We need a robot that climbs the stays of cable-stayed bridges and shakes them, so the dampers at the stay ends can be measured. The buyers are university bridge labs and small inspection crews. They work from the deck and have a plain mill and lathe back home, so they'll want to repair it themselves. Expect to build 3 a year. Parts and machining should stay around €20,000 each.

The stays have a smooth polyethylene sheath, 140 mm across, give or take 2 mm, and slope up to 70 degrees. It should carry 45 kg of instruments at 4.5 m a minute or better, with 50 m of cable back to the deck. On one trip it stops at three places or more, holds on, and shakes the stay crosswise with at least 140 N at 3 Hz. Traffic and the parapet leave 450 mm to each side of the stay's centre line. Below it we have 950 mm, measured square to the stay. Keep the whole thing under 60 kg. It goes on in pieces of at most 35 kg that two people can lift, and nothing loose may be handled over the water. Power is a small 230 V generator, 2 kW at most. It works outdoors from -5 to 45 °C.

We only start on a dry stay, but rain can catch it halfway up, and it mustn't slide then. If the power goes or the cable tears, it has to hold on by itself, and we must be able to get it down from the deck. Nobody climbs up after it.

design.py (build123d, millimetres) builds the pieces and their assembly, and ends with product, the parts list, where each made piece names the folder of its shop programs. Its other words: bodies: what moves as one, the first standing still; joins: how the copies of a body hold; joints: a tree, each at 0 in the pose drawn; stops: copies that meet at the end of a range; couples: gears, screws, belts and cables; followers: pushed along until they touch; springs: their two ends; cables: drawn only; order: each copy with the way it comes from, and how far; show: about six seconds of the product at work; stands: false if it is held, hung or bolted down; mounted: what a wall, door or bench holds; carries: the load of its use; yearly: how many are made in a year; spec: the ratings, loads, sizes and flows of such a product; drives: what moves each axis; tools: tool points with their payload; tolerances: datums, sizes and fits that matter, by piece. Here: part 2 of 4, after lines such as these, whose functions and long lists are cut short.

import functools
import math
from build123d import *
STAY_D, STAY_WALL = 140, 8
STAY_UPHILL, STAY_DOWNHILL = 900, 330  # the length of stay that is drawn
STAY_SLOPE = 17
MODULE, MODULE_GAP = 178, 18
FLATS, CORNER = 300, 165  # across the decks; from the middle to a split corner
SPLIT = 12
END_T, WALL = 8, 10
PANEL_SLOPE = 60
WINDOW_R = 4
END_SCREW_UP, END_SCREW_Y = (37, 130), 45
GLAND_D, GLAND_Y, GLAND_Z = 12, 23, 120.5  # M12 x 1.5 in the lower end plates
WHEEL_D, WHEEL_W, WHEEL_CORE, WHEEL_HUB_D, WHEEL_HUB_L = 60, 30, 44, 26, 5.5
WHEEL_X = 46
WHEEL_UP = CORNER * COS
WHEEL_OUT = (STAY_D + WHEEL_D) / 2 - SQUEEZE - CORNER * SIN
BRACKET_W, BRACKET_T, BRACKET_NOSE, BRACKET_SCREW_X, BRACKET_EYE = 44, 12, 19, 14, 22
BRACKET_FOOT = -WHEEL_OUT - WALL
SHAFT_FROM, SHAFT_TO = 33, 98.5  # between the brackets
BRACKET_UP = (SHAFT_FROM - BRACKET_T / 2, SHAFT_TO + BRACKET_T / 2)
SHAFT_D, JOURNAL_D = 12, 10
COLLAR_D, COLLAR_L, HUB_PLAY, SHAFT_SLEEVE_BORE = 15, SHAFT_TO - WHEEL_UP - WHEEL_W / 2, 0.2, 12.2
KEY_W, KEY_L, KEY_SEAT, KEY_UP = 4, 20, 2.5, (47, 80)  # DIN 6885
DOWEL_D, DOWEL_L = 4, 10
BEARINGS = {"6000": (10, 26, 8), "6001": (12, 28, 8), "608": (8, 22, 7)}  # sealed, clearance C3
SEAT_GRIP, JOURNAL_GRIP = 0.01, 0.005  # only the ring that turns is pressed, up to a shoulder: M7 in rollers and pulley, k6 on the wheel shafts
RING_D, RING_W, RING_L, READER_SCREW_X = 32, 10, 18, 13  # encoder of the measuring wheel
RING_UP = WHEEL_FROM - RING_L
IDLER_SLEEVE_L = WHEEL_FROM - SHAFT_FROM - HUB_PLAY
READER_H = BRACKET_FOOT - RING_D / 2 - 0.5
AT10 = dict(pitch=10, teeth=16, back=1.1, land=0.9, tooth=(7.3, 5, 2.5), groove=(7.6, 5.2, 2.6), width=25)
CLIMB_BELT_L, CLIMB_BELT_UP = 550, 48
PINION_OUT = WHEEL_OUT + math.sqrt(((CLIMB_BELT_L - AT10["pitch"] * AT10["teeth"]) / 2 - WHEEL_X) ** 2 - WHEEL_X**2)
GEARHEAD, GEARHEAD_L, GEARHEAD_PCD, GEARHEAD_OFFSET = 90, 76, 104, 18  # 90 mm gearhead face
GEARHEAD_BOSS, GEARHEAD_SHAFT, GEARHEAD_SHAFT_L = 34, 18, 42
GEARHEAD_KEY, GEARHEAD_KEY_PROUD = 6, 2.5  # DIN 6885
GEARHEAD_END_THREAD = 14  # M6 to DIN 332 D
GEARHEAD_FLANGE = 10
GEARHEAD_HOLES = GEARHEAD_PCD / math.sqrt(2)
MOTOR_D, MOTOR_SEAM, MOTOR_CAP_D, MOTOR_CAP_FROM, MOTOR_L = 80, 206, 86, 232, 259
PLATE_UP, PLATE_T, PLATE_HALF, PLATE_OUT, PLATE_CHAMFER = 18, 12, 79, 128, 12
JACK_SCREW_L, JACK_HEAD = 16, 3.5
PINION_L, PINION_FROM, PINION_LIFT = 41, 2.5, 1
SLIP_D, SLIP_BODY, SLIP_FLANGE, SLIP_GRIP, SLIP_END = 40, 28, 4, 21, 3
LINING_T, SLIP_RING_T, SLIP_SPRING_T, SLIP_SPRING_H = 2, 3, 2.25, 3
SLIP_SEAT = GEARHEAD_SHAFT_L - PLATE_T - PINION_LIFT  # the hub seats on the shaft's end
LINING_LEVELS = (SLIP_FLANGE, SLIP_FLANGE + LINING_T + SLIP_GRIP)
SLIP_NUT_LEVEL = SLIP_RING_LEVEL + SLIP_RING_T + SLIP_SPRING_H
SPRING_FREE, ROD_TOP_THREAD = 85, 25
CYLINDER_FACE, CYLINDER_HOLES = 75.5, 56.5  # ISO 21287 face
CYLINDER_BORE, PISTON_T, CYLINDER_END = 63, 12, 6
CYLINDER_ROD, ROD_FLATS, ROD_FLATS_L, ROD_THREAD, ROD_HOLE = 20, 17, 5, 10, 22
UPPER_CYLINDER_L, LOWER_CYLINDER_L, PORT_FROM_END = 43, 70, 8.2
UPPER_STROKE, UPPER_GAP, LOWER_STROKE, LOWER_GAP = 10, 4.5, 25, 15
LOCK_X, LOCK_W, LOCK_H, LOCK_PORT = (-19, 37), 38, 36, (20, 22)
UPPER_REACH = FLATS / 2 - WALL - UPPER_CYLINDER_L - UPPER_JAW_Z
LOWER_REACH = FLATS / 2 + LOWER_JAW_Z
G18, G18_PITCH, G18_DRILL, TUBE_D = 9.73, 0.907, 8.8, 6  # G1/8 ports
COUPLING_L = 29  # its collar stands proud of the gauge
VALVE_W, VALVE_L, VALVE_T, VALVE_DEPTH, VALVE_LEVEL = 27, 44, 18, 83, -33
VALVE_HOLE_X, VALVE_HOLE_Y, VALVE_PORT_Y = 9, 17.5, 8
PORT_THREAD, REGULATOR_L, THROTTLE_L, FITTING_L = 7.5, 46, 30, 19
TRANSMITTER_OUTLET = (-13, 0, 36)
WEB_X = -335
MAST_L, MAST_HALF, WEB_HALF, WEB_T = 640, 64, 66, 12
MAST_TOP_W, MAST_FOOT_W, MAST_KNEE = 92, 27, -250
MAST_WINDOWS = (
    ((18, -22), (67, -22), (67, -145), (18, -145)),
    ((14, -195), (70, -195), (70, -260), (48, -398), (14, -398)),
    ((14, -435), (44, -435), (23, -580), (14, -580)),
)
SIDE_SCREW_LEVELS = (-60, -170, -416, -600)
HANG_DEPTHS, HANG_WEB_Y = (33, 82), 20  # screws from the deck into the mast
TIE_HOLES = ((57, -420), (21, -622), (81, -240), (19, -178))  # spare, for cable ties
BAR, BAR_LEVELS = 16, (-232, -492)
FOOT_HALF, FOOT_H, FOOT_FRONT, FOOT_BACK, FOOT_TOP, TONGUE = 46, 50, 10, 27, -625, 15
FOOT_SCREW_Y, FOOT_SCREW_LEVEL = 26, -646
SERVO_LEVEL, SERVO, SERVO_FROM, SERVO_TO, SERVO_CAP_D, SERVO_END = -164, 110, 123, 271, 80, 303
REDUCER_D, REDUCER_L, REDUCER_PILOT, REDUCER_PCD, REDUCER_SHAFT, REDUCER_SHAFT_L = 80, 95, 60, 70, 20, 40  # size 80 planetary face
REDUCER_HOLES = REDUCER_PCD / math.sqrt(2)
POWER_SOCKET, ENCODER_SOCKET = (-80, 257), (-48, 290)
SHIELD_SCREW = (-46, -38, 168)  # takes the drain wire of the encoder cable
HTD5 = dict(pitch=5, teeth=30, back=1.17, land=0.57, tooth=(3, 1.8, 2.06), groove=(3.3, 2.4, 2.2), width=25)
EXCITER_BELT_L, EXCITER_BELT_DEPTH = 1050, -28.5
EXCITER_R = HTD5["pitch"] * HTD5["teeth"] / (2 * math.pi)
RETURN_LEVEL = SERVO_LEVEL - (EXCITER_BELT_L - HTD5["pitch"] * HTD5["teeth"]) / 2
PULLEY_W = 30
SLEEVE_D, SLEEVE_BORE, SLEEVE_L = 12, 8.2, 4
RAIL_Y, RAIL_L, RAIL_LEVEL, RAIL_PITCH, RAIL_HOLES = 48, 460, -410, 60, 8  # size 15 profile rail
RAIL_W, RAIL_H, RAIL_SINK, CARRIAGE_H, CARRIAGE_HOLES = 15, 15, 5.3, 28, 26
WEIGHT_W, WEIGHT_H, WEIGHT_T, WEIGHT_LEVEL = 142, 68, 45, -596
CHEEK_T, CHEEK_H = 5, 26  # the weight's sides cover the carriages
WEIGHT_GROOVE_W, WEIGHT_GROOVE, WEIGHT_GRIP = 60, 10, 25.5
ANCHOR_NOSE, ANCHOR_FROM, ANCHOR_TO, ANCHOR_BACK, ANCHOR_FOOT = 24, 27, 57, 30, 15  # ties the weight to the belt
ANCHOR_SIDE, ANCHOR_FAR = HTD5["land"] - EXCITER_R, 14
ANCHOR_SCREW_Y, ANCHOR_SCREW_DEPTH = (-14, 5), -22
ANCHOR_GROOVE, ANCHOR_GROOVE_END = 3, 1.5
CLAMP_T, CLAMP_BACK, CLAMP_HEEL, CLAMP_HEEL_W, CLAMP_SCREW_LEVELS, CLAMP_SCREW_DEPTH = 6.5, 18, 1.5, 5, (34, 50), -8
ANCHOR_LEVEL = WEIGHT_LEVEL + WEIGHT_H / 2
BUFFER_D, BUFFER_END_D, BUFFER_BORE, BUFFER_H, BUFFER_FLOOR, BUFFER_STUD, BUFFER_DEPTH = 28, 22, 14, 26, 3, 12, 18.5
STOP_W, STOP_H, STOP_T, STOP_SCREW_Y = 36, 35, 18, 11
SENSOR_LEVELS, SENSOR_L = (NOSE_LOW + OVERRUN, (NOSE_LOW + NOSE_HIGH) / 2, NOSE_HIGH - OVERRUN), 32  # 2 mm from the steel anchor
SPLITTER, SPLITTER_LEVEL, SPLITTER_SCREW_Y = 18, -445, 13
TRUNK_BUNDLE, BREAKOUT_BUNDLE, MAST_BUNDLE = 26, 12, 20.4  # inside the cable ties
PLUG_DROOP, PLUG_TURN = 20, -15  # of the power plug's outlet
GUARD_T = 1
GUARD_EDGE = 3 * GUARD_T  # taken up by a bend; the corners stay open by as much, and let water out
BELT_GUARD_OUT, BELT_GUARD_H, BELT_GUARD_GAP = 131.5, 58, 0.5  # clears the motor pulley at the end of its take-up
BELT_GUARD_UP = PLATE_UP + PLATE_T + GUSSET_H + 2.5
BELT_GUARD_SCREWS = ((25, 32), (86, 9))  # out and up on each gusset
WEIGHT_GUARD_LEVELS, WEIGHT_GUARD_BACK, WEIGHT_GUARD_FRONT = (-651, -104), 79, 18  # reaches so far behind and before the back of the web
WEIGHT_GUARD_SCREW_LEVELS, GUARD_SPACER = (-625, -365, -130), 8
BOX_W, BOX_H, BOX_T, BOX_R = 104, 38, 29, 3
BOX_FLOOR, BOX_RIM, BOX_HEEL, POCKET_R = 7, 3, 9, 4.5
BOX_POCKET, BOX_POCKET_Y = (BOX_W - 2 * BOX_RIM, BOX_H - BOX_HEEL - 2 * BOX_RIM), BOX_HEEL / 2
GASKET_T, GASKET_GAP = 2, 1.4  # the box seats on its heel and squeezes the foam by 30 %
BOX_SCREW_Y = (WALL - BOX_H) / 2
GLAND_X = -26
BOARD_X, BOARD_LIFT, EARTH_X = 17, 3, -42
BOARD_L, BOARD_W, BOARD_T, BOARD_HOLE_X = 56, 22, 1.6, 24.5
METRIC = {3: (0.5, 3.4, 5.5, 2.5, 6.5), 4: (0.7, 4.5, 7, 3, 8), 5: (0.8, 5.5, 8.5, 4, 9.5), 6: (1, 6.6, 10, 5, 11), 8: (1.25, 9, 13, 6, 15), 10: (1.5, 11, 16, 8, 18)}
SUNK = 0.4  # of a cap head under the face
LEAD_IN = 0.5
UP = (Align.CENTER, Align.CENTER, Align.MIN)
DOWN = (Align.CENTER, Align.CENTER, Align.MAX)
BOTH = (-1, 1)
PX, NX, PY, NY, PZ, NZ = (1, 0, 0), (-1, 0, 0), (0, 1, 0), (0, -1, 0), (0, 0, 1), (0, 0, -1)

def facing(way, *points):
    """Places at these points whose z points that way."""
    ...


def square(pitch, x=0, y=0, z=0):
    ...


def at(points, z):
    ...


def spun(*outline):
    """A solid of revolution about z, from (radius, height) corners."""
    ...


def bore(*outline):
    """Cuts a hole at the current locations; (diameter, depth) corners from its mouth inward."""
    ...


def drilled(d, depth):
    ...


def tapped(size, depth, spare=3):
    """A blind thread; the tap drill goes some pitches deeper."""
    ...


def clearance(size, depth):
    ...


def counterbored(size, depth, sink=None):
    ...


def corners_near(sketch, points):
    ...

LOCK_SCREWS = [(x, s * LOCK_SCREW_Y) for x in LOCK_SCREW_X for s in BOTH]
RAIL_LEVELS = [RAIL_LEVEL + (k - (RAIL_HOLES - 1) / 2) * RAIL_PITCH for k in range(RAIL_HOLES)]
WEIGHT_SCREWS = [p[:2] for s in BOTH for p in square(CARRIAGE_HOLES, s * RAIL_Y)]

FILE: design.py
def make_mast_side():
    with BuildPart() as side:
        with BuildSketch() as outline:
            Polygon((0, 0), (0, -MAST_L), (MAST_FOOT_W, -MAST_L), (MAST_TOP_W, MAST_KNEE), (MAST_TOP_W, 0), align=None)
            fillet(corners_near(outline, [(MAST_FOOT_W, -MAST_L)]), 6)
            for corners in MAST_WINDOWS:
                Polygon(*corners[::-1], align=None, mode=Mode.SUBTRACT)
                fillet(corners_near(outline, corners), WINDOW_R)
        extrude(amount=-WALL)
        with Locations(*[(BAR / 2, level) for level in BAR_LEVELS]):
            clearance(4, WALL)
        with Locations(*TIE_HOLES):
            drilled(4.5, WALL)
        with Locations(*[(VALVE_DEPTH - VALVE_HOLE_X, VALVE_LEVEL + s * VALVE_HOLE_Y) for s in BOTH]):
            drilled(3, WALL)  # M3
        with Locations(*facing(NX, *[(0, level, -WALL / 2) for level in SIDE_SCREW_LEVELS])):
            tapped(5, 11)
        with Locations(*facing(PY, *[(depth, 0, -WALL / 2) for depth in HANG_DEPTHS])):
            tapped(6, 12)
    return side.part


def make_cross_bar():
    with BuildPart() as bar:
        Box(2 * (MAST_HALF - WALL), BAR, BAR)
        with Locations(*facing(PX, (MAST_HALF - WALL, 0, 0)), *facing(NX, (WALL - MAST_HALF, 0, 0))):
            tapped(4, 11.5)
    return bar.part


def make_foot_block():
    with BuildPart() as block:
        with Locations((0, -FOOT_H / 2, FOOT_FRONT)):
            Box(2 * FOOT_HALF, FOOT_H, FOOT_FRONT + FOOT_BACK, align=DOWN)
        rebate = FOOT_TOP + MAST_L + TONGUE
        with Locations((0, -rebate / 2)):
            Box(2 * FOOT_HALF, rebate, FOOT_BACK, align=DOWN, mode=Mode.SUBTRACT)
        with Locations(*[(s * FOOT_SCREW_Y, FOOT_SCREW_LEVEL - FOOT_TOP, FOOT_FRONT) for s in BOTH]):
            counterbored(5, FOOT_FRONT, 5)
    return block.part


def make_weight():
    with BuildPart() as weight:
        Box(WEIGHT_W, WEIGHT_H, WEIGHT_T, align=DOWN)
        with Locations(*[(s * (WEIGHT_W - CHEEK_T) / 2, 0) for s in BOTH]):
            Box(CHEEK_T, WEIGHT_H, CHEEK_H, align=UP)
        Box(WEIGHT_GROOVE_W, WEIGHT_H, WEIGHT_GROOVE, align=DOWN, mode=Mode.SUBTRACT)  # clears the belt and the return pulley
        with Locations(*facing(NZ, *[(x, y, -WEIGHT_T) for x, y in WEIGHT_SCREWS])):
            counterbored(4, WEIGHT_T, WEIGHT_T - WEIGHT_GRIP)
        with Locations(*facing(PY, *[(x, WEIGHT_H / 2, ANCHOR_SCREW_DEPTH) for x in ANCHOR_SCREW_Y])):
            tapped(6, 9.5)
    return weight.part


ANCHOR_TEETH = [ANCHOR_FROM + (k + 0.5) * HTD5["pitch"] for k in range((ANCHOR_TO - ANCHOR_FROM) // HTD5["pitch"])]


def make_belt_anchor():
    """x toward the web, y up from the weight, z = 0 on the toothed face."""
    thick, front = ANCHOR_FAR - ANCHOR_SIDE, -WEIGHT_GROOVE
    with BuildPart() as anchor:
        with BuildSketch() as outline:
            Polygon((-WEIGHT_T, 0), (front, 0), (front, ANCHOR_FROM), (ANCHOR_NOSE, ANCHOR_FROM), (ANCHOR_NOSE, ANCHOR_TO),
                    (-ANCHOR_BACK, ANCHOR_TO), (-WEIGHT_T, ANCHOR_FOOT), align=None)
            fillet(corners_near(outline, [(front, ANCHOR_FROM)]), 8.5)
        extrude(amount=-thick)
        with BuildSketch():
            with Locations(*[(ANCHOR_NOSE, y) for y in ANCHOR_TEETH]):
                SlotCenterToCenter(2 * (ANCHOR_NOSE + ANCHOR_GROOVE_END), ANCHOR_GROOVE)
        extrude(amount=-HTD5["groove"][2], mode=Mode.SUBTRACT)
        with Locations(*[(CLAMP_SCREW_DEPTH, y) for y in CLAMP_SCREW_LEVELS]):
            tapped(4, 9.5)
        with Locations(*facing(PY, *[(ANCHOR_SCREW_DEPTH, ANCHOR_TO, ANCHOR_SIDE - y) for y in ANCHOR_SCREW_Y])):
            clearance(6, ANCHOR_TO)
    return anchor.part


def make_belt_clamp():
    """Rocks on its heel, so that the screws squeeze the belt's back."""
    with BuildPart() as clamp:
        with Locations(((ANCHOR_NOSE - CLAMP_BACK) / 2, (ANCHOR_FROM + ANCHOR_TO) / 2, CLAMP_HEEL)):
            Box(ANCHOR_NOSE + CLAMP_BACK, ANCHOR_TO - ANCHOR_FROM, CLAMP_T, align=UP)
        with Locations((CLAMP_HEEL_W / 2 - CLAMP_BACK, (ANCHOR_FROM + ANCHOR_TO) / 2)):
            Box(CLAMP_HEEL_W, ANCHOR_TO - ANCHOR_FROM, CLAMP_HEEL, align=UP)
        with Locations(*[(CLAMP_SCREW_DEPTH, y, CLAMP_HEEL + CLAMP_T) for y in CLAMP_SCREW_LEVELS]):
            clearance(4, CLAMP_T)
    return clamp.part


def make_buffer_block():
    with BuildPart() as block:
        with Locations((0, STOP_H / 2)):
            Box(STOP_W, STOP_H, STOP_T)
        with Locations((0, BUFFER_DEPTH, STOP_T / 2)):
            drilled(6, STOP_T)  # M6
        with Locations(*facing(NY, *[(s * STOP_SCREW_Y, 0, 0) for s in BOTH])):
            tapped(6, 14.5)
    return block.part


def make_pulley_sleeve():
    with BuildPart() as sleeve:
        with BuildSketch():
            Circle(SLEEVE_D / 2)
            Circle(SLEEVE_BORE / 2, mode=Mode.SUBTRACT)
        extrude(amount=SLEEVE_L)
    return sleeve.part


def fold(deep, half_long):
    """A guard's wall with its bend: x outward and y up from the outer corner, z along the bend."""
    with BuildPart() as wall:
        with BuildSketch() as outline:
            Polygon((0, 0), (-GUARD_EDGE, 0), (-GUARD_EDGE, -GUARD_T), (-GUARD_T, -GUARD_T), (-GUARD_T, -deep), (0, -deep), align=None)
            fillet(corners_near(outline, [(0, 0)]), 2 * GUARD_T)
            fillet(corners_near(outline, [(-GUARD_T, -GUARD_T)]), GUARD_T)
        extrude(amount=half_long, both=True)
    return wall.part


def folded(half, low, high, side, end, turns):
    """A sheet under z = 0, from y = low to high, with walls folded down at both sides and at the ends that lie at these turns."""
    middle, reach = (low + high) / 2, (high - low) / 2
    walls = [(0, half, side, reach), (180, half, side, reach), *[(turn, reach, end, half) for turn in turns]]
    with BuildPart() as guard:
        with Locations((0, middle)):
            Box(2 * (half - GUARD_EDGE), 2 * (reach - GUARD_EDGE), GUARD_T, align=DOWN)
        for turn, out, deep, across in walls:
            add(Pos(0, middle, 0) * Rot(0, 0, turn) * Pos(out, 0, 0) * Rot(90, 0, 0) * fold(deep, across - GUARD_EDGE))
    return guard.part


def make_belt_guard():
    """z up the panel's slope, y toward the panel, where it is open."""
    half = PLATE_HALF + GUARD_T
    with BuildPart() as guard:
        add(folded(half, -BELT_GUARD_OUT, GUARD_EDGE - BELT_GUARD_GAP, BELT_GUARD_H, BELT_GUARD_H, (270,)))
        for s, way in ((1, PX), (-1, NX)):
            with Locations(*facing(way, *[(s * half, -out, PLATE_UP + PLATE_T + up - BELT_GUARD_UP) for out, up in BELT_GUARD_SCREWS])):
                clearance(4, GUARD_T)
    return guard.part


def make_weight_guard():
    """z = 0 on its back, y the level on the mast."""
    half = WEB_HALF + GUARD_SPACER + GUARD_T
    with BuildPart() as guard:
        add(folded(half, *WEIGHT_GUARD_LEVELS, WEIGHT_GUARD_BACK + WEIGHT_GUARD_FRONT, WEIGHT_GUARD_BACK - 1, (90, 270)))
        for s, way in ((1, PX), (-1, NX)):
            with Locations(*facing(way, *[(s * half, level, -WEIGHT_GUARD_BACK - WEB_T / 2) for level in WEIGHT_GUARD_SCREW_LEVELS])):
                clearance(4, GUARD_T)
    return guard.part


def make_junction_box():
    with BuildPart() as box:
        with BuildSketch():
            RectangleRounded(BOX_W, BOX_H, BOX_R)
        extrude(amount=BOX_T)
        with Locations((0, BOX_POCKET_Y)):
            Box(BOX_W, BOX_H - BOX_HEEL, GASKET_GAP, align=UP, mode=Mode.SUBTRACT)
        with BuildSketch():
            with Locations((0, BOX_POCKET_Y)):
                RectangleRounded(*BOX_POCKET, POCKET_R)
        extrude(amount=BOX_T - BOX_FLOOR, mode=Mode.SUBTRACT)
        with Locations(*[(s * END_SCREW_Y, BOX_SCREW_Y, BOX_T) for s in BOTH]):
            clearance(5, BOX_T)
        with Locations((GLAND_X, BOX_POCKET_Y, BOX_T)):
            drilled(GLAND_D, BOX_FLOOR)
        with Locations(*facing(NZ, *[(x, BOX_POCKET_Y, BOX_T - BOX_FLOOR) for x in (EARTH_X, BOARD_X - BOARD_HOLE_X, BOARD_X + BOARD_HOLE_X)])):
            tapped(3, 4.2, 2)
    return box.part


def make_box_gasket():
    with BuildPart() as gasket:
        with BuildSketch():
            RectangleRounded(BOX_W, BOX_H - BOX_HEEL, BOX_R)
            RectangleRounded(*BOX_POCKET, POCKET_R, mode=Mode.SUBTRACT)
        extrude(amount=GASKET_T)
    return gasket.part


def make_junction_board():
    with BuildPart() as board:
        with BuildSketch():
            Rectangle(BOARD_L, BOARD_W)
            with GridLocations(2 * BOARD_HOLE_X, 1, 2, 1):
                Circle(1.6, mode=Mode.SUBTRACT)
        extrude(amount=BOARD_T)
    return board.part


# ======================================================================== bought units


def make_stay():
    with BuildPart() as stay:
        with BuildSketch(Plane.YZ.offset(-STAY_UPHILL)):
            Circle(STAY_D / 2)
            Circle(STAY_D / 2 - STAY_WALL, mode=Mode.SUBTRACT)
        extrude(amount=STAY_UPHILL + STAY_DOWNHILL)
    return stay.part


def keyway(d, wide, proud, low, high):
    """Cuts a hub's bore with its keyway toward +x."""
    with Locations((0, 0, low)):
        Cylinder(d / 2, high - low, align=UP, mode=Mode.SUBTRACT)
        Box(d / 2 + proud + 0.3, wide, high - low, align=(Align.MIN, Align.CENTER, Align.MIN), mode=Mode.SUBTRACT)


def set_screw_hole(hub_d, z):
    with Locations(*facing(PX, (hub_d / 2, 0, z))):
        drilled(4, hub_d / 2)


def make_gear_motor():
    """The gearhead's face on z = 0, the motor toward +z, the shaft off centre toward +y."""
    with BuildPart() as motor:
        with BuildSketch():
            RectangleRounded(GEARHEAD, GEARHEAD, 6)
        extrude(amount=GEARHEAD_L + 10)
        with Locations((0, 0, GEARHEAD_L)):  # seam between gearhead and motor flange
            Box(GEARHEAD + 2, GEARHEAD + 2, 0.8, mode=Mode.SUBTRACT)
            Box(GEARHEAD - 5, GEARHEAD - 5, 0.8)
        with Locations((0, 0, GEARHEAD_FLANGE)), GridLocations(GEARHEAD, GEARHEAD, 2, 2):  # reliefs for the nuts behind the mounting flange
            Box(40, 30, 56, align=UP, mode=Mode.SUBTRACT)
        r, cap = MOTOR_D / 2, MOTOR_CAP_D / 2
        add(spun((0, GEARHEAD_L + 10), (r, GEARHEAD_L + 10), (r, MOTOR_SEAM - 0.6), (r - 0.8, MOTOR_SEAM), (r, MOTOR_SEAM + 0.6),
                 (r, MOTOR_CAP_FROM), (cap, MOTOR_CAP_FROM), (cap, MOTOR_L), (0, MOTOR_L)))
        fillet(motor.edges().group_by(Axis.Z)[-1], 4)
        with Locations(*square(GEARHEAD_HOLES, z=GEARHEAD_L + 10)):  # heads of the gearhead's screws
            Cylinder(5, 6, align=UP)
        with BuildSketch(Plane.XY.offset(GEARHEAD_L + 16)):
            with GridLocations(GEARHEAD_HOLES, GEARHEAD_HOLES, 2, 2):
                RegularPolygon(2.5, 6, major_radius=False)
        extrude(amount=-3, mode=Mode.SUBTRACT)
        with Locations(*[Rot(0, 0, turn) * place for turn in (105, 225, 345) for place in facing(PX, (cap - 1, 0, MOTOR_CAP_FROM + 9))]):
            Cylinder(2.8, 2.6, align=UP)  # screws of the brake's cover
        with Locations(*facing(NY, (0, 2 - r, GEARHEAD_L + 26))):
            Cylinder(7, 8, align=UP)  # outlet of the leads
        with Locations((0, GEARHEAD_OFFSET)):
            Cylinder(GEARHEAD_BOSS / 2, 5, align=DOWN)
        with Locations((0, GEARHEAD_OFFSET, 25)):
            drilled(GEARHEAD_SHAFT + 0.1, 30)
        with Locations(*facing(NZ, *square(GEARHEAD_HOLES))):
            clearance(6, GEARHEAD_FLANGE)
    return motor.part


def output_shaft(d, inside, out, key_w, key_l, proud):
    with BuildPart() as shaft:
        add(spun((0, -out), (d / 2 - 0.8, -out), (d / 2, 0.8 - out), (d / 2, inside), (0, inside)))
        with BuildSketch(Plane.YZ):
            with Locations((0, 1 + key_l / 2 - out)):
                SlotOverall(key_l, key_w, rotation=90)
        extrude(amount=d / 2 + proud)
    return shaft.part


def make_gear_motor_shaft():
    with BuildPart() as shaft:
        add(output_shaft(GEARHEAD_SHAFT, 24.9, GEARHEAD_SHAFT_L, GEARHEAD_KEY, 28, GEARHEAD_KEY_PROUD))
        with Locations(*facing(NZ, (0, 0, -GEARHEAD_SHAFT_L))):
            drilled(6, GEARHEAD_END_THREAD)
    return shaft.part


def pitch_radius(kind):
    return kind["pitch"] * kind["teeth"] / (2 * math.pi)


def toothed(kind, low, high, flanges, thick=1.5):
    """A pulley's toothed barrel, with a groove on +x, and flanges on the given levels."""
    r, (mouth, floor, deep) = pitch_radius(kind) - kind["land"], kind["groove"]
    with BuildPart() as barrel:
        with BuildSketch(Plane.XY.offset(low)):
            Circle(r)
            with PolarLocations(r, kind["teeth"]):
                Polygon((-deep, -floor / 2), (0, -mouth / 2), (0.5, -mouth / 2), (0.5, mouth / 2), (0, mouth / 2), (-deep, floor / 2), align=None, mode=Mode.SUBTRACT)
        extrude(amount=high - low)
        with Locations(*[(0, 0, z) for z in flanges]):
            Cylinder(pitch_radius(kind) + 1.8, thick, align=UP)
    return barrel.part


def make_motor_pulley():
    """Turns on the slip hub, whose linings lie in its two counterbores."""
    room, running, low, high = SLIP_D + 0.5, SLIP_BODY + 0.1, PINION_L - LINING_LEVELS[0] - LINING_T, PINION_L - LINING_LEVELS[1]
    with BuildPart() as pulley:
        add(toothed(AT10, PINION_FROM + 1.5, PINION_L, [PINION_FROM]))
        with Locations((0, 0, PINION_L)):
            bore((room, 0), (room, high), (running, high), (running, low), (room, low), (room, PINION_L))
    return pulley.part


def make_slip_hub():
    with BuildPart() as hub:
        Cylinder(SLIP_D / 2, SLIP_FLANGE, align=UP)
        Cylinder(SLIP_BODY / 2, PINION_L, align=UP)
        keyway(GEARHEAD_SHAFT, GEARHEAD_KEY, GEARHEAD_KEY_PROUD, 0, SLIP_SEAT)
        with Locations((0, 0, PINION_L)):
            head = PINION_L - SLIP_SEAT - SLIP_END
            bore((GEARHEAD_SHAFT, 0), (GEARHEAD_SHAFT, head), (METRIC[6][1], head), (METRIC[6][1], head + SLIP_END))
    return hub.part


def make_slip_spring():
    inner, outer, cone = SLIP_BODY / 2 + 0.1, SLIP_D / 2, SLIP_SPRING_H - SLIP_SPRING_T
    with BuildPart() as spring:
        add(spun((outer - 0.5, 0), (outer, 0), (outer, SLIP_SPRING_T), (inner + 0.5, SLIP_SPRING_H), (inner, SLIP_SPRING_H), (inner, cone)))
    return spring.part


def make_slip_nut():
    high = PINION_L - SLIP_NUT_LEVEL
    with BuildPart() as ring:
        add(tube(SLIP_D, SLIP_BODY, high))
        with Locations((0, 0, high)), PolarLocations((SLIP_D + SLIP_BODY) / 4, 2):
            drilled(3, 3)  # for a pin spanner
    return ring.part


def make_wheel_pulley():
    long = IDLER_SLEEVE_L
    with BuildPart() as pulley:
        add(toothed(AT10, 2, long - 1, [1, long - 1], 1))
        Cylinder(COLLAR_D / 2, 1, align=UP)  # bears on the bearing's inner ring
        keyway(SHAFT_D, KEY_W, KEY_W - KEY_SEAT, 0, long)
    return pulley.part


def make_wheel_hub():
    with BuildPart() as hub:
        Cylinder(WHEEL_CORE / 2, WHEEL_W)
        with Locations((0, 0, -WHEEL_W / 2)):
            Cylinder(WHEEL_HUB_D / 2, WHEEL_HUB_L, align=DOWN)
        keyway(SHAFT_D, KEY_W, KEY_W - KEY_SEAT, -WHEEL_W / 2 - WHEEL_HUB_L, WHEEL_W / 2)
        with Locations((0, 0, WHEEL_W / 2)):
            bore((SHAFT_D + 2 * LEAD_IN, 0), (SHAFT_D, LEAD_IN))
    return hub.part


def make_tyre():
    with BuildPart() as tyre:
        Cylinder(WHEEL_D / 2, WHEEL_W)
        fillet(tyre.edges().filter_by(GeomType.CIRCLE), 2)
        Cylinder(WHEEL_CORE / 2, WHEEL_W, mode=Mode.SUBTRACT)
    return tyre.part


def make_roller_core():
    seat, wide = BEARINGS["6001"][1] - SEAT_GRIP, BEARINGS["6001"][2]
    with BuildPart() as core:
        Cylinder(WHEEL_CORE / 2, WHEEL_W)
        with Locations((0, 0, WHEEL_W / 2)):
            bore((seat, 0), (seat, wide), (seat - 4, wide), (seat - 4, WHEEL_W - wide), (seat, WHEEL_W - wide), (seat, WHEEL_W))
    return core.part


def belt_runs(kind, centres):
    """For each pulley of a loop that goes anticlockwise: centre, angle where the belt leaves, run to the next, angle of wrap there."""
    ways = [math.atan2(b[1] - a[1], b[0] - a[0]) for a, b in zip(centres, centres[1:] + centres[:1])]
    return [(a, way - math.pi / 2, math.dist(a, b), (following - way) % (2 * math.pi))
            for a, b, way, following in zip(centres, centres[1:] + centres[:1], ways, ways[1:] + ways[:1])]


def on_belt(kind, centres, along, off):
    """The point so far along the pitch line, from where it leaves the first pulley, and so far outside it."""
    r = pitch_radius(kind)
    runs = belt_runs(kind, centres)
    along %= sum(run + r * wrap for _, _, run, wrap in runs)
    for (x, y), angle, run, wrap in runs:
        if along <= run + r * wrap:
            straight, turned = min(along, run), angle + max(along - run, 0) / r
            return x - straight * math.sin(angle) + (r + off) * math.cos(turned), y + straight * math.cos(angle) + (r + off) * math.sin(turned)
        along -= run + r * wrap


def pulley_turns(kind, centres, first_tooth):
    """The angle at which each pulley has a groove on a tooth of the belt."""
    r, along, turns = pitch_radius(kind), 0, []
    for _, angle, run, wrap in belt_runs(kind, centres):
        turns.append(math.degrees(angle + (first_tooth - along) % kind["pitch"] / r))
        along += run + r * wrap
    return turns


def belt(kind, centres, length, first_tooth):
    root, tip, high = kind["tooth"]
    tooth = [(-root / 2, 0), (-tip / 2, high), (tip / 2, high), (root / 2, 0)]
    inside = [on_belt(kind, centres, first_tooth + k * kind["pitch"] + u, -kind["land"] - h) for k in range(length // kind["pitch"]) for u, h in tooth]
    with BuildPart() as loop:
        with BuildSketch():
            with BuildLine():
                along = 0
                for _, _, run, wrap in belt_runs(kind, centres):
                    arc = pitch_radius(kind) * wrap
                    start, *bend = [on_belt(kind, centres, along + s, kind["back"]) for s in (0, run, run + arc / 2, run + arc)]
                    Line(start, bend[0])
                    ThreePointArc(*bend)
                    along += run + arc
            make_face()
            Polygon(*inside, align=None, mode=Mode.SUBTRACT)
        extrude(amount=kind["width"] / 2, both=True)
    return loop.part


CLIMB_PULLEYS = [(0, -PINION_OUT), (WHEEL_X, -WHEEL_OUT), (-WHEEL_X, -WHEEL_OUT)]
EXCITER_PULLEYS = [(0, SERVO_LEVEL), (0, RETURN_LEVEL)]
ANCHORED_TOOTH = SERVO_LEVEL - ANCHOR_LEVEL - ANCHOR_TEETH[0]


def make_climbing_belt():
    return belt(AT10, CLIMB_PULLEYS, CLIMB_BELT_L, 0)


def make_exciter_belt():
    return belt(HTD5, EXCITER_PULLEYS, EXCITER_BELT_L, ANCHORED_TOOTH)


def make_exciter_pulley():
    with BuildPart() as pulley:
        add(toothed(HTD5, 1.5 - PULLEY_W / 2, PULLEY_W / 2 - 1.5, [-PULLEY_W / 2, PULLEY_W / 2 - 1.5]))
        keyway(REDUCER_SHAFT, 6, 2.5, -PULLEY_W / 2, PULLEY_W / 2)
        set_screw_hole(2 * EXCITER_R, 0)
    return pulley.part


RETURN_BEARING = -WEB_T - 1.6 - SLEEVE_L - BEARINGS["608"][2]  # depth of the first bearing's far side


def make_return_pulley():
    seat, shoulder = BEARINGS["608"][1] - SEAT_GRIP, EXCITER_BELT_DEPTH + PULLEY_W / 2 - RETURN_BEARING
    with BuildPart() as pulley:
        add(toothed(HTD5, 1.5 - PULLEY_W / 2, PULLEY_W / 2 - 1.5, [-PULLEY_W / 2, PULLEY_W / 2 - 1.5]))
        with Locations((0, 0, PULLEY_W / 2)):
            bore((seat, 0), (seat, shoulder), (seat - 3, shoulder), (seat - 3, shoulder + SLEEVE_L), (seat, shoulder + SLEEVE_L), (seat, PULLEY_W))
    return pulley.part


def make_reducer():
    r = REDUCER_D / 2
    with BuildPart() as reducer:
        add(spun((0, -3), (REDUCER_PILOT / 2 - 0.5, -3), (REDUCER_PILOT / 2 - 0.01, -2.5), (REDUCER_PILOT / 2 - 0.01, 0), (r, 0), (r, 29), (r - 1, 30), (r, 31), (r, REDUCER_L), (0, REDUCER_L)))
        with Locations(*facing(NZ, (0, 0, -3))):
            drilled(REDUCER_SHAFT + 0.1, 43)
        with Locations(*facing(NZ, *square(REDUCER_HOLES))):
            drilled(6, 12)
    return reducer.part


def make_reducer_shaft():
    return output_shaft(REDUCER_SHAFT, 39.9, REDUCER_SHAFT_L, 6, 28, 2.5)


def make_servo_motor():
    half = SERVO / 2
    with BuildPart() as servo:
        with BuildSketch(Plane.XY.offset(REDUCER_L)):  # adapter to the reducer
            RectangleRounded(REDUCER_D + 14, REDUCER_D + 14, 14)
        extrude(amount=SERVO_FROM - REDUCER_L)
        with BuildSketch(Plane.XY.offset(SERVO_FROM)):  # flange
            RectangleRounded(SERVO, SERVO, 10)
        extrude(amount=12)
        with BuildSketch(Plane.XY.offset(SERVO_FROM + 12)):  # stator, hollowed at the corners for the flange's screws
            Rectangle(SERVO, SERVO)
            with GridLocations(SERVO, SERVO, 2, 2):
                RectangleRounded(38, 34, 9, mode=Mode.SUBTRACT)
        extrude(amount=SERVO_TO - SERVO_FROM - 12)
        with Locations(*[Rot(0, 0, turn) * Pos(s * 19, half, SERVO_TO - 62) for turn in range(0, 360, 90) for s in BOTH]):
            Box(9, 3, 66, mode=Mode.SUBTRACT)  # cooling grooves
        with Locations(*[Rot(0, 0, turn) * Pos(0, half, SERVO_TO - 16) for turn in range(0, 360, 90)]):
            Box(SERVO, 1.6, 0.8, mode=Mode.SUBTRACT)  # seam of the end shield
        with Locations(*square(SERVO - 18, z=SERVO_FROM + 12)):
            Cylinder(5, 6, align=UP)  # heads of the flange's screws
        with Locations(*facing(NY, SHIELD_SCREW)):
            Cylinder(3.5, 3, align=UP)
        with BuildSketch(Plane.XY.offset(SERVO_TO)):  # end bell
            RectangleRounded(SERVO_CAP_D + 8, SERVO_CAP_D + 8, 12)
        extrude(amount=8)
        with Locations((0, 0, SERVO_TO)):  # encoder cap
            Cylinder(SERVO_CAP_D / 2, SERVO_END - SERVO_TO, align=UP)
        fillet(servo.edges().group_by(Axis.Z)[-1], 5)
        with BuildSketch(Plane.XY.offset(SERVO_END)):  # sunk field on the cap
            RectangleRounded(36, 48, 3)
        extrude(amount=-0.8, mode=Mode.SUBTRACT)
        with Locations(*square(SERVO_CAP_D - 12, z=SERVO_TO + 8)):
            Cylinder(3.5, 3, align=UP)
        with Locations(*facing(NY, (0, 1 - half, POWER_SOCKET[1]))):
            Box(28, 28, -POWER_SOCKET[0] - half + 1, align=UP)
        with Locations(*facing(NY, (0, 5 - SERVO_CAP_D / 2, ENCODER_SOCKET[1]))):
            Cylinder(9, -ENCODER_SOCKET[0] - SERVO_CAP_D / 2 + 5, align=UP)
        for (y, z), d in ((POWER_SOCKET, 20), (ENCODER_SOCKET, 12)):  # threaded sockets
            with Locations(*facing(NY, (0, y, z))):
                Cylinder(d / 2, 8, align=UP)
    return servo.part


PLUG_OUTLET = Pos(0, 0, 56) * Rot(0, 0, PLUG_TURN) * Rot(0, 90 - PLUG_DROOP, 0)


def make_power_plug():
    with BuildPart() as plug:
        add(spun((10, 0), (13.5, 0), (13.5, 14), (12, 15), (12, 64), (9, 68), (0, 68), (0, 8), (10, 8)))
        with Locations(PLUG_OUTLET):
            Cone(10, 7.5, 38, align=UP)
    return plug.part


def make_encoder_plug():
    with BuildPart() as plug:
        add(spun((6, 0), (9, 0), (9, 14), (8, 15), (8, 28), (9.5, 29), (9.5, 38), (6, 42), (0, 42), (0, 8), (6, 8)))
    return plug.part


def rail_section(play):
    w, waist, h = RAIL_W / 2 + play, 5.5 + play, RAIL_H
    half = [(w, -play), (w, 0.45 * h), (waist, 0.58 * h), (waist, 0.68 * h), (w, 0.8 * h), (w, h + play)]
    return Face(Wire.make_polygon([(x, 0, z) for x, z in half + [(-x, z) for x, z in half[::-1]]]))


def make_rail():
    with BuildPart() as rail:
        extrude(rail_section(0), amount=RAIL_L / 2, both=True)
        with Locations(*[(0, level - RAIL_LEVEL, RAIL_H) for level in RAIL_LEVELS]):
            bore((7.5, 0), (7.5, RAIL_SINK), (4.5, RAIL_SINK), (4.5, RAIL_H))
    return rail.part


def make_carriage():
    with BuildPart() as carriage:
        with Locations((0, 0, 4.3)):
            Box(34, 39.4, CARRIAGE_H - 4.3, align=UP)
            Box(33, 61.4, CARRIAGE_H - 5.5, align=UP)  # end caps and seals
        with Locations(*facing(PY, (0, 30.7, CARRIAGE_H - 7))):  # grease nipple
            add(spun((0, 0), (3.5, 0), (3.5, 4), (2, 4), (2, 6), (3, 7.5), (2, 10), (0, 10)))
        extrude(rail_section(0.05), amount=31, both=True, mode=Mode.SUBTRACT)
        with Locations(*square(CARRIAGE_HOLES, z=CARRIAGE_H)):
            drilled(4, 5)
    return carriage.part


def cylinder_body(long, mounted_at, stroke):
    """The rod comes out at z = 0, toward +z; the port faces +x."""
    with BuildPart() as body:
        with BuildSketch():
            RectangleRounded(CYLINDER_FACE, CYLINDER_FACE, 6)
            with PolarLocations(CYLINDER_FACE / 2, 3, 90, 270):
                Rectangle(6, 5, mode=Mode.SUBTRACT)  # grooves for sensors
        extrude(amount=-long)
        chamber = long - CYLINDER_END - PISTON_T - stroke
        bore((CYLINDER_ROD + 0.1, 0), (CYLINDER_ROD + 0.1, chamber), (CYLINDER_BORE, chamber), (CYLINDER_BORE, long - CYLINDER_END))
        with Locations(*facing(NZ if mounted_at else PZ, *square(CYLINDER_HOLES, z=mounted_at))):
            bore((8, 0), (8, 16), (6.8, 16), (6.8, long))
        with Locations(*facing(PX, (CYLINDER_FACE / 2, 0, PORT_FROM_END - long))):
            drilled(G18, PORT_THREAD)
        with Locations(*facing(PX, (CYLINDER_FACE / 2, 0, -PORT_FROM_END))):
            drilled(6, 1)  # breather of the spring side
    return body.part


def cylinder_rod(long, reach):
    with BuildPart() as rod:
        with Locations((0, 0, CYLINDER_END - long)):
            Cylinder(CYLINDER_BORE / 2 - 0.1, PISTON_T, align=UP)
        with Locations((0, 0, reach)):
            Cylinder(CYLINDER_ROD / 2, long + reach - CYLINDER_END, align=DOWN)
            with GridLocations(1, CYLINDER_ROD, 1, 2):  # flats for a spanner
                Box(CYLINDER_ROD, CYLINDER_ROD - ROD_FLATS, ROD_FLATS_L, align=DOWN, mode=Mode.SUBTRACT)
            drilled(ROD_THREAD, 16)
    return rod.part


def make_upper_cylinder():
    return cylinder_body(UPPER_CYLINDER_L, -UPPER_CYLINDER_L, UPPER_STROKE)

def make_upper_cylinder_rod():
    return cylinder_rod(UPPER_CYLINDER_L, UPPER_REACH)


def make_lower_cylinder():
    return cylinder_body(LOWER_CYLINDER_L, 0, LOWER_STROKE)


def make_lower_cylinder_rod():
    return cylinder_rod(LOWER_CYLINDER_L, LOWER_REACH)


LOCK_INLET = (LOCK_PORT[0], LOCK_W / 2, LOCK_PORT[1])


def make_rod_lock():
    """Air drives a wedge that closes its collet on the rod; a spring opens it."""
    with BuildPart() as lock:
        with BuildSketch():
            with Locations((sum(LOCK_X) / 2, 0)):
                RectangleRounded(LOCK_X[1] - LOCK_X[0], LOCK_W, 2)
        extrude(amount=LOCK_H)
        with Locations((0, 0, LOCK_H)):
            drilled(CYLINDER_ROD + 0.1, LOCK_H)
        with Locations(*at(LOCK_SCREWS, LOCK_H)):
            clearance(5, LOCK_H)
        with Locations(*facing(PY, LOCK_INLET)):
            drilled(G18, PORT_THREAD)
    return lock.part


def stud(across, high):
    """The G1/8 stud and hexagon with which an air part begins."""
    with BuildPart() as part:
        with BuildSketch():
            RegularPolygon(across / 2, 6, major_radius=False)
        extrude(amount=high)
        Cylinder(G18 / 2, 6, align=DOWN)
    return part.part


def push_in(long):
    with BuildPart() as fitting:
        add(stud(13, 5))
        add(spun((0, 5), (5.9, 5), (5.9, long - 2.5), (4.5, long - 2.5), (4.5, long - 1.2), (5.6, long - 1.2), (5.6, long), (0, long)))
        with Locations((0, 0, long)):
            bore((TUBE_D + 0.1, 0), (TUBE_D + 0.1, 17), (4.5, 17), (4.5, long + 6))
    return fitting.part


def make_push_in_fitting():
    return push_in(FITTING_L)


def make_self_sealing_coupling():
    """The tube holds its valve open; it shuts the tank as the tube comes out."""
    return push_in(COUPLING_L)


def make_lock_throttle():
    """Fills the lock slowly, so that the jaws are on the stay before it grips; empties it at once."""
    with BuildPart() as throttle:
        add(push_in(THROTTLE_L))
        with Locations(*facing(PX, (4, 0, 9))):
            Cylinder(3, 7, align=UP)  # needle screw
    return throttle.part


def make_push_in_elbow():
    with BuildPart() as elbow:
        add(stud(13, 5))
        Cylinder(6.2, 21, align=UP)
        with Locations(*facing(PX, (0, 0, 14))):
            Cylinder(6, 21, align=UP)
        with Locations(*facing(PX, (21, 0, 14))):
            bore((TUBE_D + 0.1, 0), (TUBE_D + 0.1, 17), (4, 17), (4, 21))
        with Locations(*facing(NZ, (0, 0, -6))):
            drilled(4.2, 22.5)
    return elbow.part


def make_gauge():
    with BuildPart() as gauge:
        add(stud(14, 3))
        add(spun((0, 3), (17, 3), (18.5, 4.5), (18.5, 20), (19.5, 20), (19.5, 25), (18.5, 26), (16.5, 26), (16.5, 25), (17.5, 25), (17.5, 24), (0, 24)))
    return gauge.part


def make_gauge_dial():
    with BuildPart() as dial:
        Cylinder(17.5, 1, align=UP)
        with Locations((0, 0, 1)):
            with PolarLocations(14.5, 11, -45, 270, endpoint=True):
                Box(3, 0.6, 0.6, mode=Mode.SUBTRACT)
            Cylinder(2, 0.7, align=UP)
            with Locations(Rot(0, 0, 40) * Pos(4, 0, 0)):
                Box(18, 1.2, 0.5, align=UP)  # pointer
    return dial.part


def make_fill_valve():
    with BuildPart() as valve:
        add(stud(14, 9))
        add(spun((0, 9), (4, 9), (4, 24), (0, 24)))
    return valve.part


def make_relief_valve():
    with BuildPart() as valve:
        add(stud(14, 6))
        add(spun((0, 6), (6, 6), (6, 22), (2, 22), (2, 25), (4, 25), (4, 28), (0, 28)))
    return valve.part


def make_drain_cock():
    with BuildPart() as cock:
        add(stud(13, 7))
        add(spun((0, 7), (4, 7), (4, 12), (7, 12), (7, 18), (0, 18)))
        with Locations((0, 0, 18)):
            drilled(2.5, 8)  # outlet through the knurled screw
    return cock.part


def make_release_valve():
    """A line on its ring tilts it open."""
    with BuildPart() as valve:
        add(stud(14, 8))
        add(spun((0, 8), (1.5, 8), (1.5, 17), (0, 17)))
        with Locations(*facing(PY, (0, 0, 23))):
            Torus(7, 0.8)
    return valve.part


def make_silencer():
    with BuildPart() as silencer:
        add(stud(12, 3))
        add(spun((0, 3), (5, 3), (4, 7), (0, 7)))
    return silencer.part


def make_pressure_switch():
    with BuildPart() as switch:
        add(stud(17, 10))
        add(spun((0, 10), (8, 10), (8, 32), (4, 36), (0, 36)))
    return switch.part


def make_pressure_transmitter():
    x, _, z = TRANSMITTER_OUTLET
    with BuildPart() as transmitter:
        add(stud(17, 8))
        add(spun((0, 8), (8, 8), (8, 29), (6, 31), (6, z + 5), (0, z + 5)))
        with Locations(*facing(NX, (0, 0, z))):
            Cylinder(4, -x, align=UP)  # outlet of the leads
    return transmitter.part


def make_regulator():
    with BuildPart() as regulator:
        add(stud(14, 5))
        add(spun((0, 5), (7.5, 5), (7.5, 16), (8.5, 16), (8.5, 28), (7.5, 28), (7.5, 34), (6, 34), (6, REGULATOR_L), (0, REGULATOR_L)))
        with Locations((0, 0, REGULATOR_L)):
            bore((TUBE_D + 0.1, 0), (TUBE_D + 0.1, 17), (3, 17), (3, REGULATOR_L + 6))
    return regulator.part


def make_valve_body():
    with BuildPart() as body:
        Box(VALVE_W, VALVE_L, VALVE_T, align=UP)
        fillet(body.edges().filter_by(Axis.Y), 1)
        with Locations(*[(-VALVE_HOLE_X, s * VALVE_HOLE_Y, VALVE_T) for s in BOTH]):
            drilled(3.3, VALVE_T)
        with Locations(*facing(NX, *[(-VALVE_W / 2, s * VALVE_PORT_Y, VALVE_T / 2) for s in BOTH]), *facing(PX, (VALVE_W / 2, 0, VALVE_T / 2))):
            drilled(G18, 8)
    return body.part


def make_valve_coil():
    with BuildPart() as coil:
        with Locations((0, -VALVE_L / 2 - 19, VALVE_T / 2)):
            Box(VALVE_W - 1, 38, VALVE_T - 1)
        fillet(coil.edges().filter_by(Axis.Y), 3)
        with Locations(*facing(NY, (0, -VALVE_L / 2 - 38, VALVE_T / 2))):
            Cylinder(5, 4, align=UP)
    return coil.part


def make_encoder_ring():
    with BuildPart() as ring:
        add(spun((SHAFT_D / 2, 0), (RING_D / 2, 0), (RING_D / 2, RING_W), (11, RING_W), (11, RING_L), (SHAFT_D / 2, RING_L)))
        set_screw_hole(22, RING_W + 4)
    return ring.part


def make_encoder_reader():
    with BuildPart() as reader:
        Box(35, 12, READER_H, align=UP)
        with Locations(*[(s * READER_SCREW_X, 0, READER_H) for s in BOTH]):
            clearance(3, READER_H)
    return reader.part


def make_proximity_sensor():
    with BuildPart() as sensor:
        Cylinder(4, SENSOR_L, align=UP)
    return sensor.part


def make_sensor_splitter():
    with BuildPart() as splitter:
        with BuildSketch():
            RectangleRounded(2 * SPLITTER, SPLITTER, 3)
            with GridLocations(2 * SPLITTER_SCREW_Y, 1, 2, 1):
                Circle(METRIC[3][1] / 2, mode=Mode.SUBTRACT)
        extrude(amount=SPLITTER)
    return splitter.part


def make_earth_lug():
    with BuildPart() as lug:
        with BuildSketch():
            Circle(2.8)
            Rectangle(3, 10, align=(Align.CENTER, Align.MIN))
            Circle(1.6, mode=Mode.SUBTRACT)
        extrude(amount=0.8)
        with Locations((0, 7.5)):
            Box(3, 5, 3, align=UP)  # crimped barrel
    return lug.part


def make_motor_plug():
    """A plug and its socket, latched together."""
    with BuildPart() as plug:
        Box(18, 18, 24, align=DOWN)
        Box(16, 16, 16, align=UP)
        fillet(plug.edges().filter_by(Axis.Z), 1.5)
        with Locations((9, 0, 0)):
            Box(3, 5, 18)  # latch
    return plug.part


def make_odometer_plug():
    """A moulded plug and its socket, screwed together."""
    half = [(5, 8), (4.5, 8), (4.5, 22), (3.2, 28), (2, 28)]
    with BuildPart() as plug:
        add(spun(*[(r, -z) for r, z in half[::-1]], *half))
    return plug.part


def cable_tie(bundle, wide):
    with BuildPart() as tie:
        Cylinder(bundle / 2 + 1, wide)
        with Locations((bundle / 2 + 2, 0)):
            Box(5, wide + 3, wide + 2)
        Cylinder(bundle / 2, wide + 2, mode=Mode.SUBTRACT)
    return tie.part


def make_mast_tie():
    """Goes round a strut of the mast's side, toward +x, and the two cables behind it."""
    with BuildPart() as tie:
        with BuildSketch() as outline:
            Rectangle(MAST_BUNDLE + 2, MAST_BUNDLE + 2)
            fillet(outline.vertices().group_by(Axis.X)[0], 5)
            fillet(outline.vertices().group_by(Axis.X)[-1], 1)
            with BuildSketch(mode=Mode.SUBTRACT) as inside:
                Rectangle(MAST_BUNDLE, MAST_BUNDLE)
                fillet(inside.vertices().group_by(Axis.X)[0], 4)
        extrude(amount=1.25, both=True)
        with Locations((MAST_BUNDLE / 4, MAST_BUNDLE / 2)):
            Box(4.5, 4, 4.5, align=(Align.CENTER, Align.MIN, Align.CENTER))
    return tie.part


def make_buffer():
    end, inside, hole = BUFFER_END_D / 2, BUFFER_BORE / 2, 3.1
    with BuildPart() as buffer:
        with BuildSketch(Plane.XZ):
            with BuildLine():
                ThreePointArc((end, 0), (BUFFER_D / 2, BUFFER_H / 2), (end, BUFFER_H))
                Polyline((end, BUFFER_H), (inside, BUFFER_H), (inside, BUFFER_FLOOR), (hole, BUFFER_FLOOR), (hole, 0), (end, 0))
            make_face()
        revolve(axis=Axis.Z)
    return buffer.part


def make_buffer_stud():
    """Its head lies inside the buffer, on the floor."""
    head, top = BUFFER_BORE / 2 - 0.5, BUFFER_FLOOR + 4
    with BuildPart() as stud:
        add(spun((0, -BUFFER_STUD), (3, -BUFFER_STUD), (3, BUFFER_FLOOR), (head, BUFFER_FLOOR), (head, top), (0, top)))
        with BuildSketch(Plane.XY.offset(top)):
            RegularPolygon(2, 6, major_radius=False)
        extrude(amount=-3, mode=Mode.SUBTRACT)
    return stud.part


def make_gland():
    with BuildPart() as gland:
        with BuildSketch():
            RegularPolygon(7.5, 6, major_radius=False)
        extrude(amount=3.5)
        add(spun((0, -8), (6, -8), (6, 5.5), (8.4, 5.5), (8.4, 16), (6, 22), (0, 22)))
        with Locations((0, 0, 22)):
            drilled(6.5, 30)
    return gland.part


def tube(outer, inner, long):
    with BuildPart() as part:
        Cylinder(outer / 2, long, align=UP)
        Cylinder(inner / 2, long, align=UP, mode=Mode.SUBTRACT)
    return part.part


def bearing_ring(size, outer):
    d, big, wide = BEARINGS[size]
    between = d + 0.32 * (big - d)
    return tube(big, between + 0.2, wide) if outer else tube(between, d, wide)


def make_key():
    with BuildPart() as key:
        with BuildSketch():
            SlotOverall(KEY_L, KEY_W)
        extrude(amount=KEY_W)
    return key.part


def dowel_pin(d, long):
    with BuildPart() as pin:
        Cylinder(d / 2, long, align=UP)
        chamfer(pin.edges().filter_by(GeomType.CIRCLE), d / 10)
    return pin.part


def hexagon(across, high):
    with BuildPart() as part:
        with BuildSketch():
            RegularPolygon(across / 2, 6, major_radius=False)
        extrude(amount=high)
        flat, corner, edge = across / 2, 0.6 * across, 0.06 * across
        add(spun((0, 0), (flat, 0), (corner, edge), (corner, high - edge), (flat, high), (0, high)), mode=Mode.INTERSECT)
    return part.part


def make_jack_screw():
    with BuildPart() as part:
        add(hexagon(8, JACK_HEAD))
        add(spun((0, -JACK_SCREW_L), (1.9, -JACK_SCREW_L), (2.5, 0.6 - JACK_SCREW_L), (2.5, 0), (0, 0)))
    return part.part


def screw(size, long, head="cap"):
    _, _, wide, key, _ = METRIC[size]
    r, tip = size / 2, min(0.12 * size, 0.6)
    top = {"cap": [(r, 0), (wide / 2, 0), (wide / 2, 0.9 * size), (wide / 2 - 0.1 * size, size), (0, size)],
           "button": [(r, 0), (0.875 * size, 0), (0.875 * size, 0.08 * size), (0.79 * size, 0.22 * size), (0.6 * size, 0.42 * size), (0.4 * size, 0.55 * size), (0, 0.55 * size)],
           "countersunk": [(r, -0.62 * size), (1.12 * size, 0), (0, 0)], "set": [(r, 0), (0, 0)]}[head]
    with BuildPart() as part:
        add(spun((0, -long), (r - tip, -long), (r, tip - long), *top))
        with BuildSketch(Plane.XY.offset(top[-1][1])):
            RegularPolygon({"cap": key, "button": key - 1, "countersunk": 0.63 * size, "set": r}[head] / 2, 6, major_radius=False)
        extrude(amount=-(0.55 if head == "cap" else 0.44) * size, mode=Mode.SUBTRACT)
    return part.part


def nut(size, across, high, collar=0):
    with BuildPart() as part:
        add(hexagon(across, high))
        if collar:
            add(spun((0, high), (0.47 * across, high), (0.4 * across, high + collar), (0, high + collar)))
        Cylinder(size / 2, high + collar, align=UP, mode=Mode.SUBTRACT)
    return part.part


# ======================================================================== where each copy sits, and the order in which it goes in

SLOPE = Rot(0, STAY_SLOPE, 0)
POSE = Pos(0, 0, -(SLOPE * Pos(WEB_X + FOOT_FRONT, 0, FOOT_TOP - FOOT_H - FLATS / 2)).position.Z) * SLOPE  # the robot hangs on the stay; heights count from its lowest edge
UPPER, LOWER = Location(), Rot(180, 0, 0)
NEAR, FAR = Location(), Rot(0, 0, 180)
CORNER_AT = Pos(0, -CORNER, SPLIT / 2)
FACE = CORNER_AT * Rot(PANEL_SLOPE, 0, 0)  # x along the stay, y up the slope, z out
AXIAL = Rot(-90, 0, 0)  # on a panel: z up the slope
DECK = Pos(0, 0, FLATS / 2)
END = Location(Plane((MODULE / 2, 0, SPLIT / 2), PY, PX))
MAST = Location(Plane((WEB_X, 0, -FLATS / 2), PY, PX))  # x across, y the level, z the depth
FLIP = Rot(180, 0, 0)

SCREWS = {
    "Corner screw, thread lock": (4, 12, "cap"), "End plate screw, thread lock": (5, 16, "cap"), "Flange screw, thread lock": (4, 10, "cap"), "Post bolt": (8, 45, "countersunk"),
    "Split bolt": (8, 50, "cap"), "Tie screw, thread lock": (6, 16, "cap"), "Bracket screw, thread lock": (5, 16, "cap"), "Motor plate screw, thread lock": (5, 20, "cap"),
    "Gearhead screw, thread lock": (6, 25, "cap"), "Set screw, thread lock": (4, 5, "set"), "Axle set screw, thread lock": (4, 6, "set"),
    "Jack block screw, thread lock": (4, 20, "cap"), "Spacer screw, thread lock": (5, 20, "countersunk"),
    "Rod foot screw, thread lock": (6, 16, "countersunk"), "Rod top screw, thread lock": (6, ROD_TOP_THREAD, "button"), "Hub screw, thread lock": (6, 16, "cap"), "Rod lock screw, thread lock": (5, 45, "cap"),
    "Jaw screw, thread lock": (ROD_THREAD, 20, "countersunk"), "Upper cylinder screw, thread lock": (8, 20, "countersunk"), "Lower cylinder screw, thread lock": (8, 20, "cap"), "Tank screw, thread lock": (6, 16, "cap"),
    "Mast screw, thread lock": (6, 20, "cap"), "Reducer screw, thread lock": (6, 16, "cap"), "Web screw, thread lock": (5, 16, "cap"), "Rail screw, thread lock": (4, 20, "cap"),
    "Weight screw, thread lock": (4, 30, "cap"), "Anchor screw, thread lock": (6, 65, "cap"), "Belt clamp screw, thread lock": (4, 16, "cap"),
    "Return pulley bolt": (8, 50, "cap"), "Buffer block screw, thread lock": (6, 25, "cap"), "Cross bar screw, thread lock": (4, 20, "cap"), "Foot screw, thread lock": (5, 16, "cap"),
    "Belt guard screw, thread lock": (4, 10, "cap"), "Weight guard screw, thread lock": (4, 16, "cap"),
    "Accessory screw, thread lock": (3, 25, "cap"), "Box screw, thread lock": (5, 45, "cap"), "Board screw, thread lock": (3, 8, "cap"), "Earth screw": (3, 5, "cap"),
}
PLACES, BODIES = {}, {"stay": []}
JOINS, JOINTS, COUPLES, DRIVES, STOPS, FOLLOWERS, SPRINGS = [], [], [], [], [], [], []


def spot(place, point=(0, 0, 0)):
    return [round(v, 3) for v in (POSE * place * Pos(point)).position]


def way(place, direction=PZ):
    return [round(v, 6) for v in (POSE * place * Pos(direction)).position - (POSE * place).position]


def put(piece, place, body="frame"):
    """Notes a copy, and gives its name."""
    PLACES.setdefault(piece, []).append(POSE * place)
    name = f"{piece}-{len(PLACES[piece])}"
    BODIES.setdefault(body, []).append(name)
    return name


def step(names, place=None, direction=PZ, travel=60):
    names = [names] if isinstance(names, str) else list(names)
    return {"put": names} if place is None else {"put": names, "from": way(place, direction), "travel": travel}


def fit(piece, frame, direction, points, body="frame", travel=None):
    """The step that puts copies of a screw, washer or fitting at these points of a frame, from that side."""
    names = [put(piece, frame * place, body) for place in facing(direction, *points)]
    return step(names, frame, direction, travel or (SCREWS[piece][1] + 10 if piece in SCREWS else 20))


def hinge(name, place, on="frame"):
    JOINTS.append({"name": name, "type": "hinge", "on": on, "moves": name, "at": spot(place), "axis": way(place)})


def slide(name, place, reach, on="frame", **more):
    JOINTS.append({"name": name, "type": "slide", "on": on, "moves": name, "at": spot(place), "axis": way(place), "range": reach, **more})


def bearing(size, place, shaft, shaft_body, seat, seat_body):
    rings = [put(f"Bearing {size} inner ring", place, shaft_body), put(f"Bearing {size} outer ring", place, seat_body)]
    JOINS.extend([[ring, holder, "press"] for ring, holder in zip(rings, (shaft, seat)) if holder])
    return rings


def wheel_unit(name, face, x, turn=None, measuring=False):
    """A wheel between two brackets on a panel; with a turn, it has a pulley. Gives its group, its screws, the tyre and the pulley."""
    def level(up):
        return face * Pos(x, up, WHEEL_OUT) * AXIAL

    spin, axis, pulley = Rot(0, 0, turn or 0), level(WHEEL_UP), None
    hinge(name, axis)
    shaft = put("Wheel shaft", level(SHAFT_FROM) * spin, name)
    keys = [put("Key", level(up) * spin * Location(Plane((SHAFT_D / 2 - KEY_SEAT, 0, 0), PZ, PX)), name) for up in KEY_UP[turn is None:]]
    wheel = [put("Wheel hub", axis * spin, name), put("Wheel tyre", axis * spin, name)]
    steps = [step(shaft), step(keys, axis * spin, PX, 10), step(wheel, axis, NZ, 80)]
    if turn is not None:
        pulley = put("Wheel pulley", level(SHAFT_FROM) * spin, name)
        steps.append(step(pulley, axis, NZ, 50))
    else:
        if measuring:
            ring = level(RING_UP) * Rot(0, 0, 180)
            steps += [step(put("Encoder ring", ring, name), axis, NZ, 45), fit("Set screw, thread lock", ring, PX, [(SHAFT_D / 2 - 0.01 + 5, 0, RING_W + 4)], name, 25)]
        steps.append(step(put("Encoder sleeve" if measuring else "Idler sleeve", level(SHAFT_FROM), name), axis, NZ, 50))
    for seat in (level(SHAFT_FROM), level(SHAFT_TO) * Rot(0, 180, 0)):
        bracket = put("Bearing bracket", seat)
        dowel = put("Dowel", seat * Pos(0, -BRACKET_FOOT - DOWEL_L / 2, -BRACKET_T / 2) * AXIAL)
        JOINS.append([dowel, bracket, "press"])  # m6 in H7 is only a light drive fit; the pin is shut in between two blind holes
        steps += [step(bearing("6000", seat * Pos(0, 0, -BEARINGS["6000"][2]), shaft, name, None, "frame"), seat, NZ, 20), step(bracket, seat, NZ, 25), step(dowel, face, PZ, 15)]
    seats = [(x + s * BRACKET_SCREW_X, up, -5 - SUNK) for s in BOTH for up in BRACKET_UP]
    return {"group": name, "steps": steps}, fit("Bracket screw, thread lock", face, PZ, seats), wheel[1], pulley
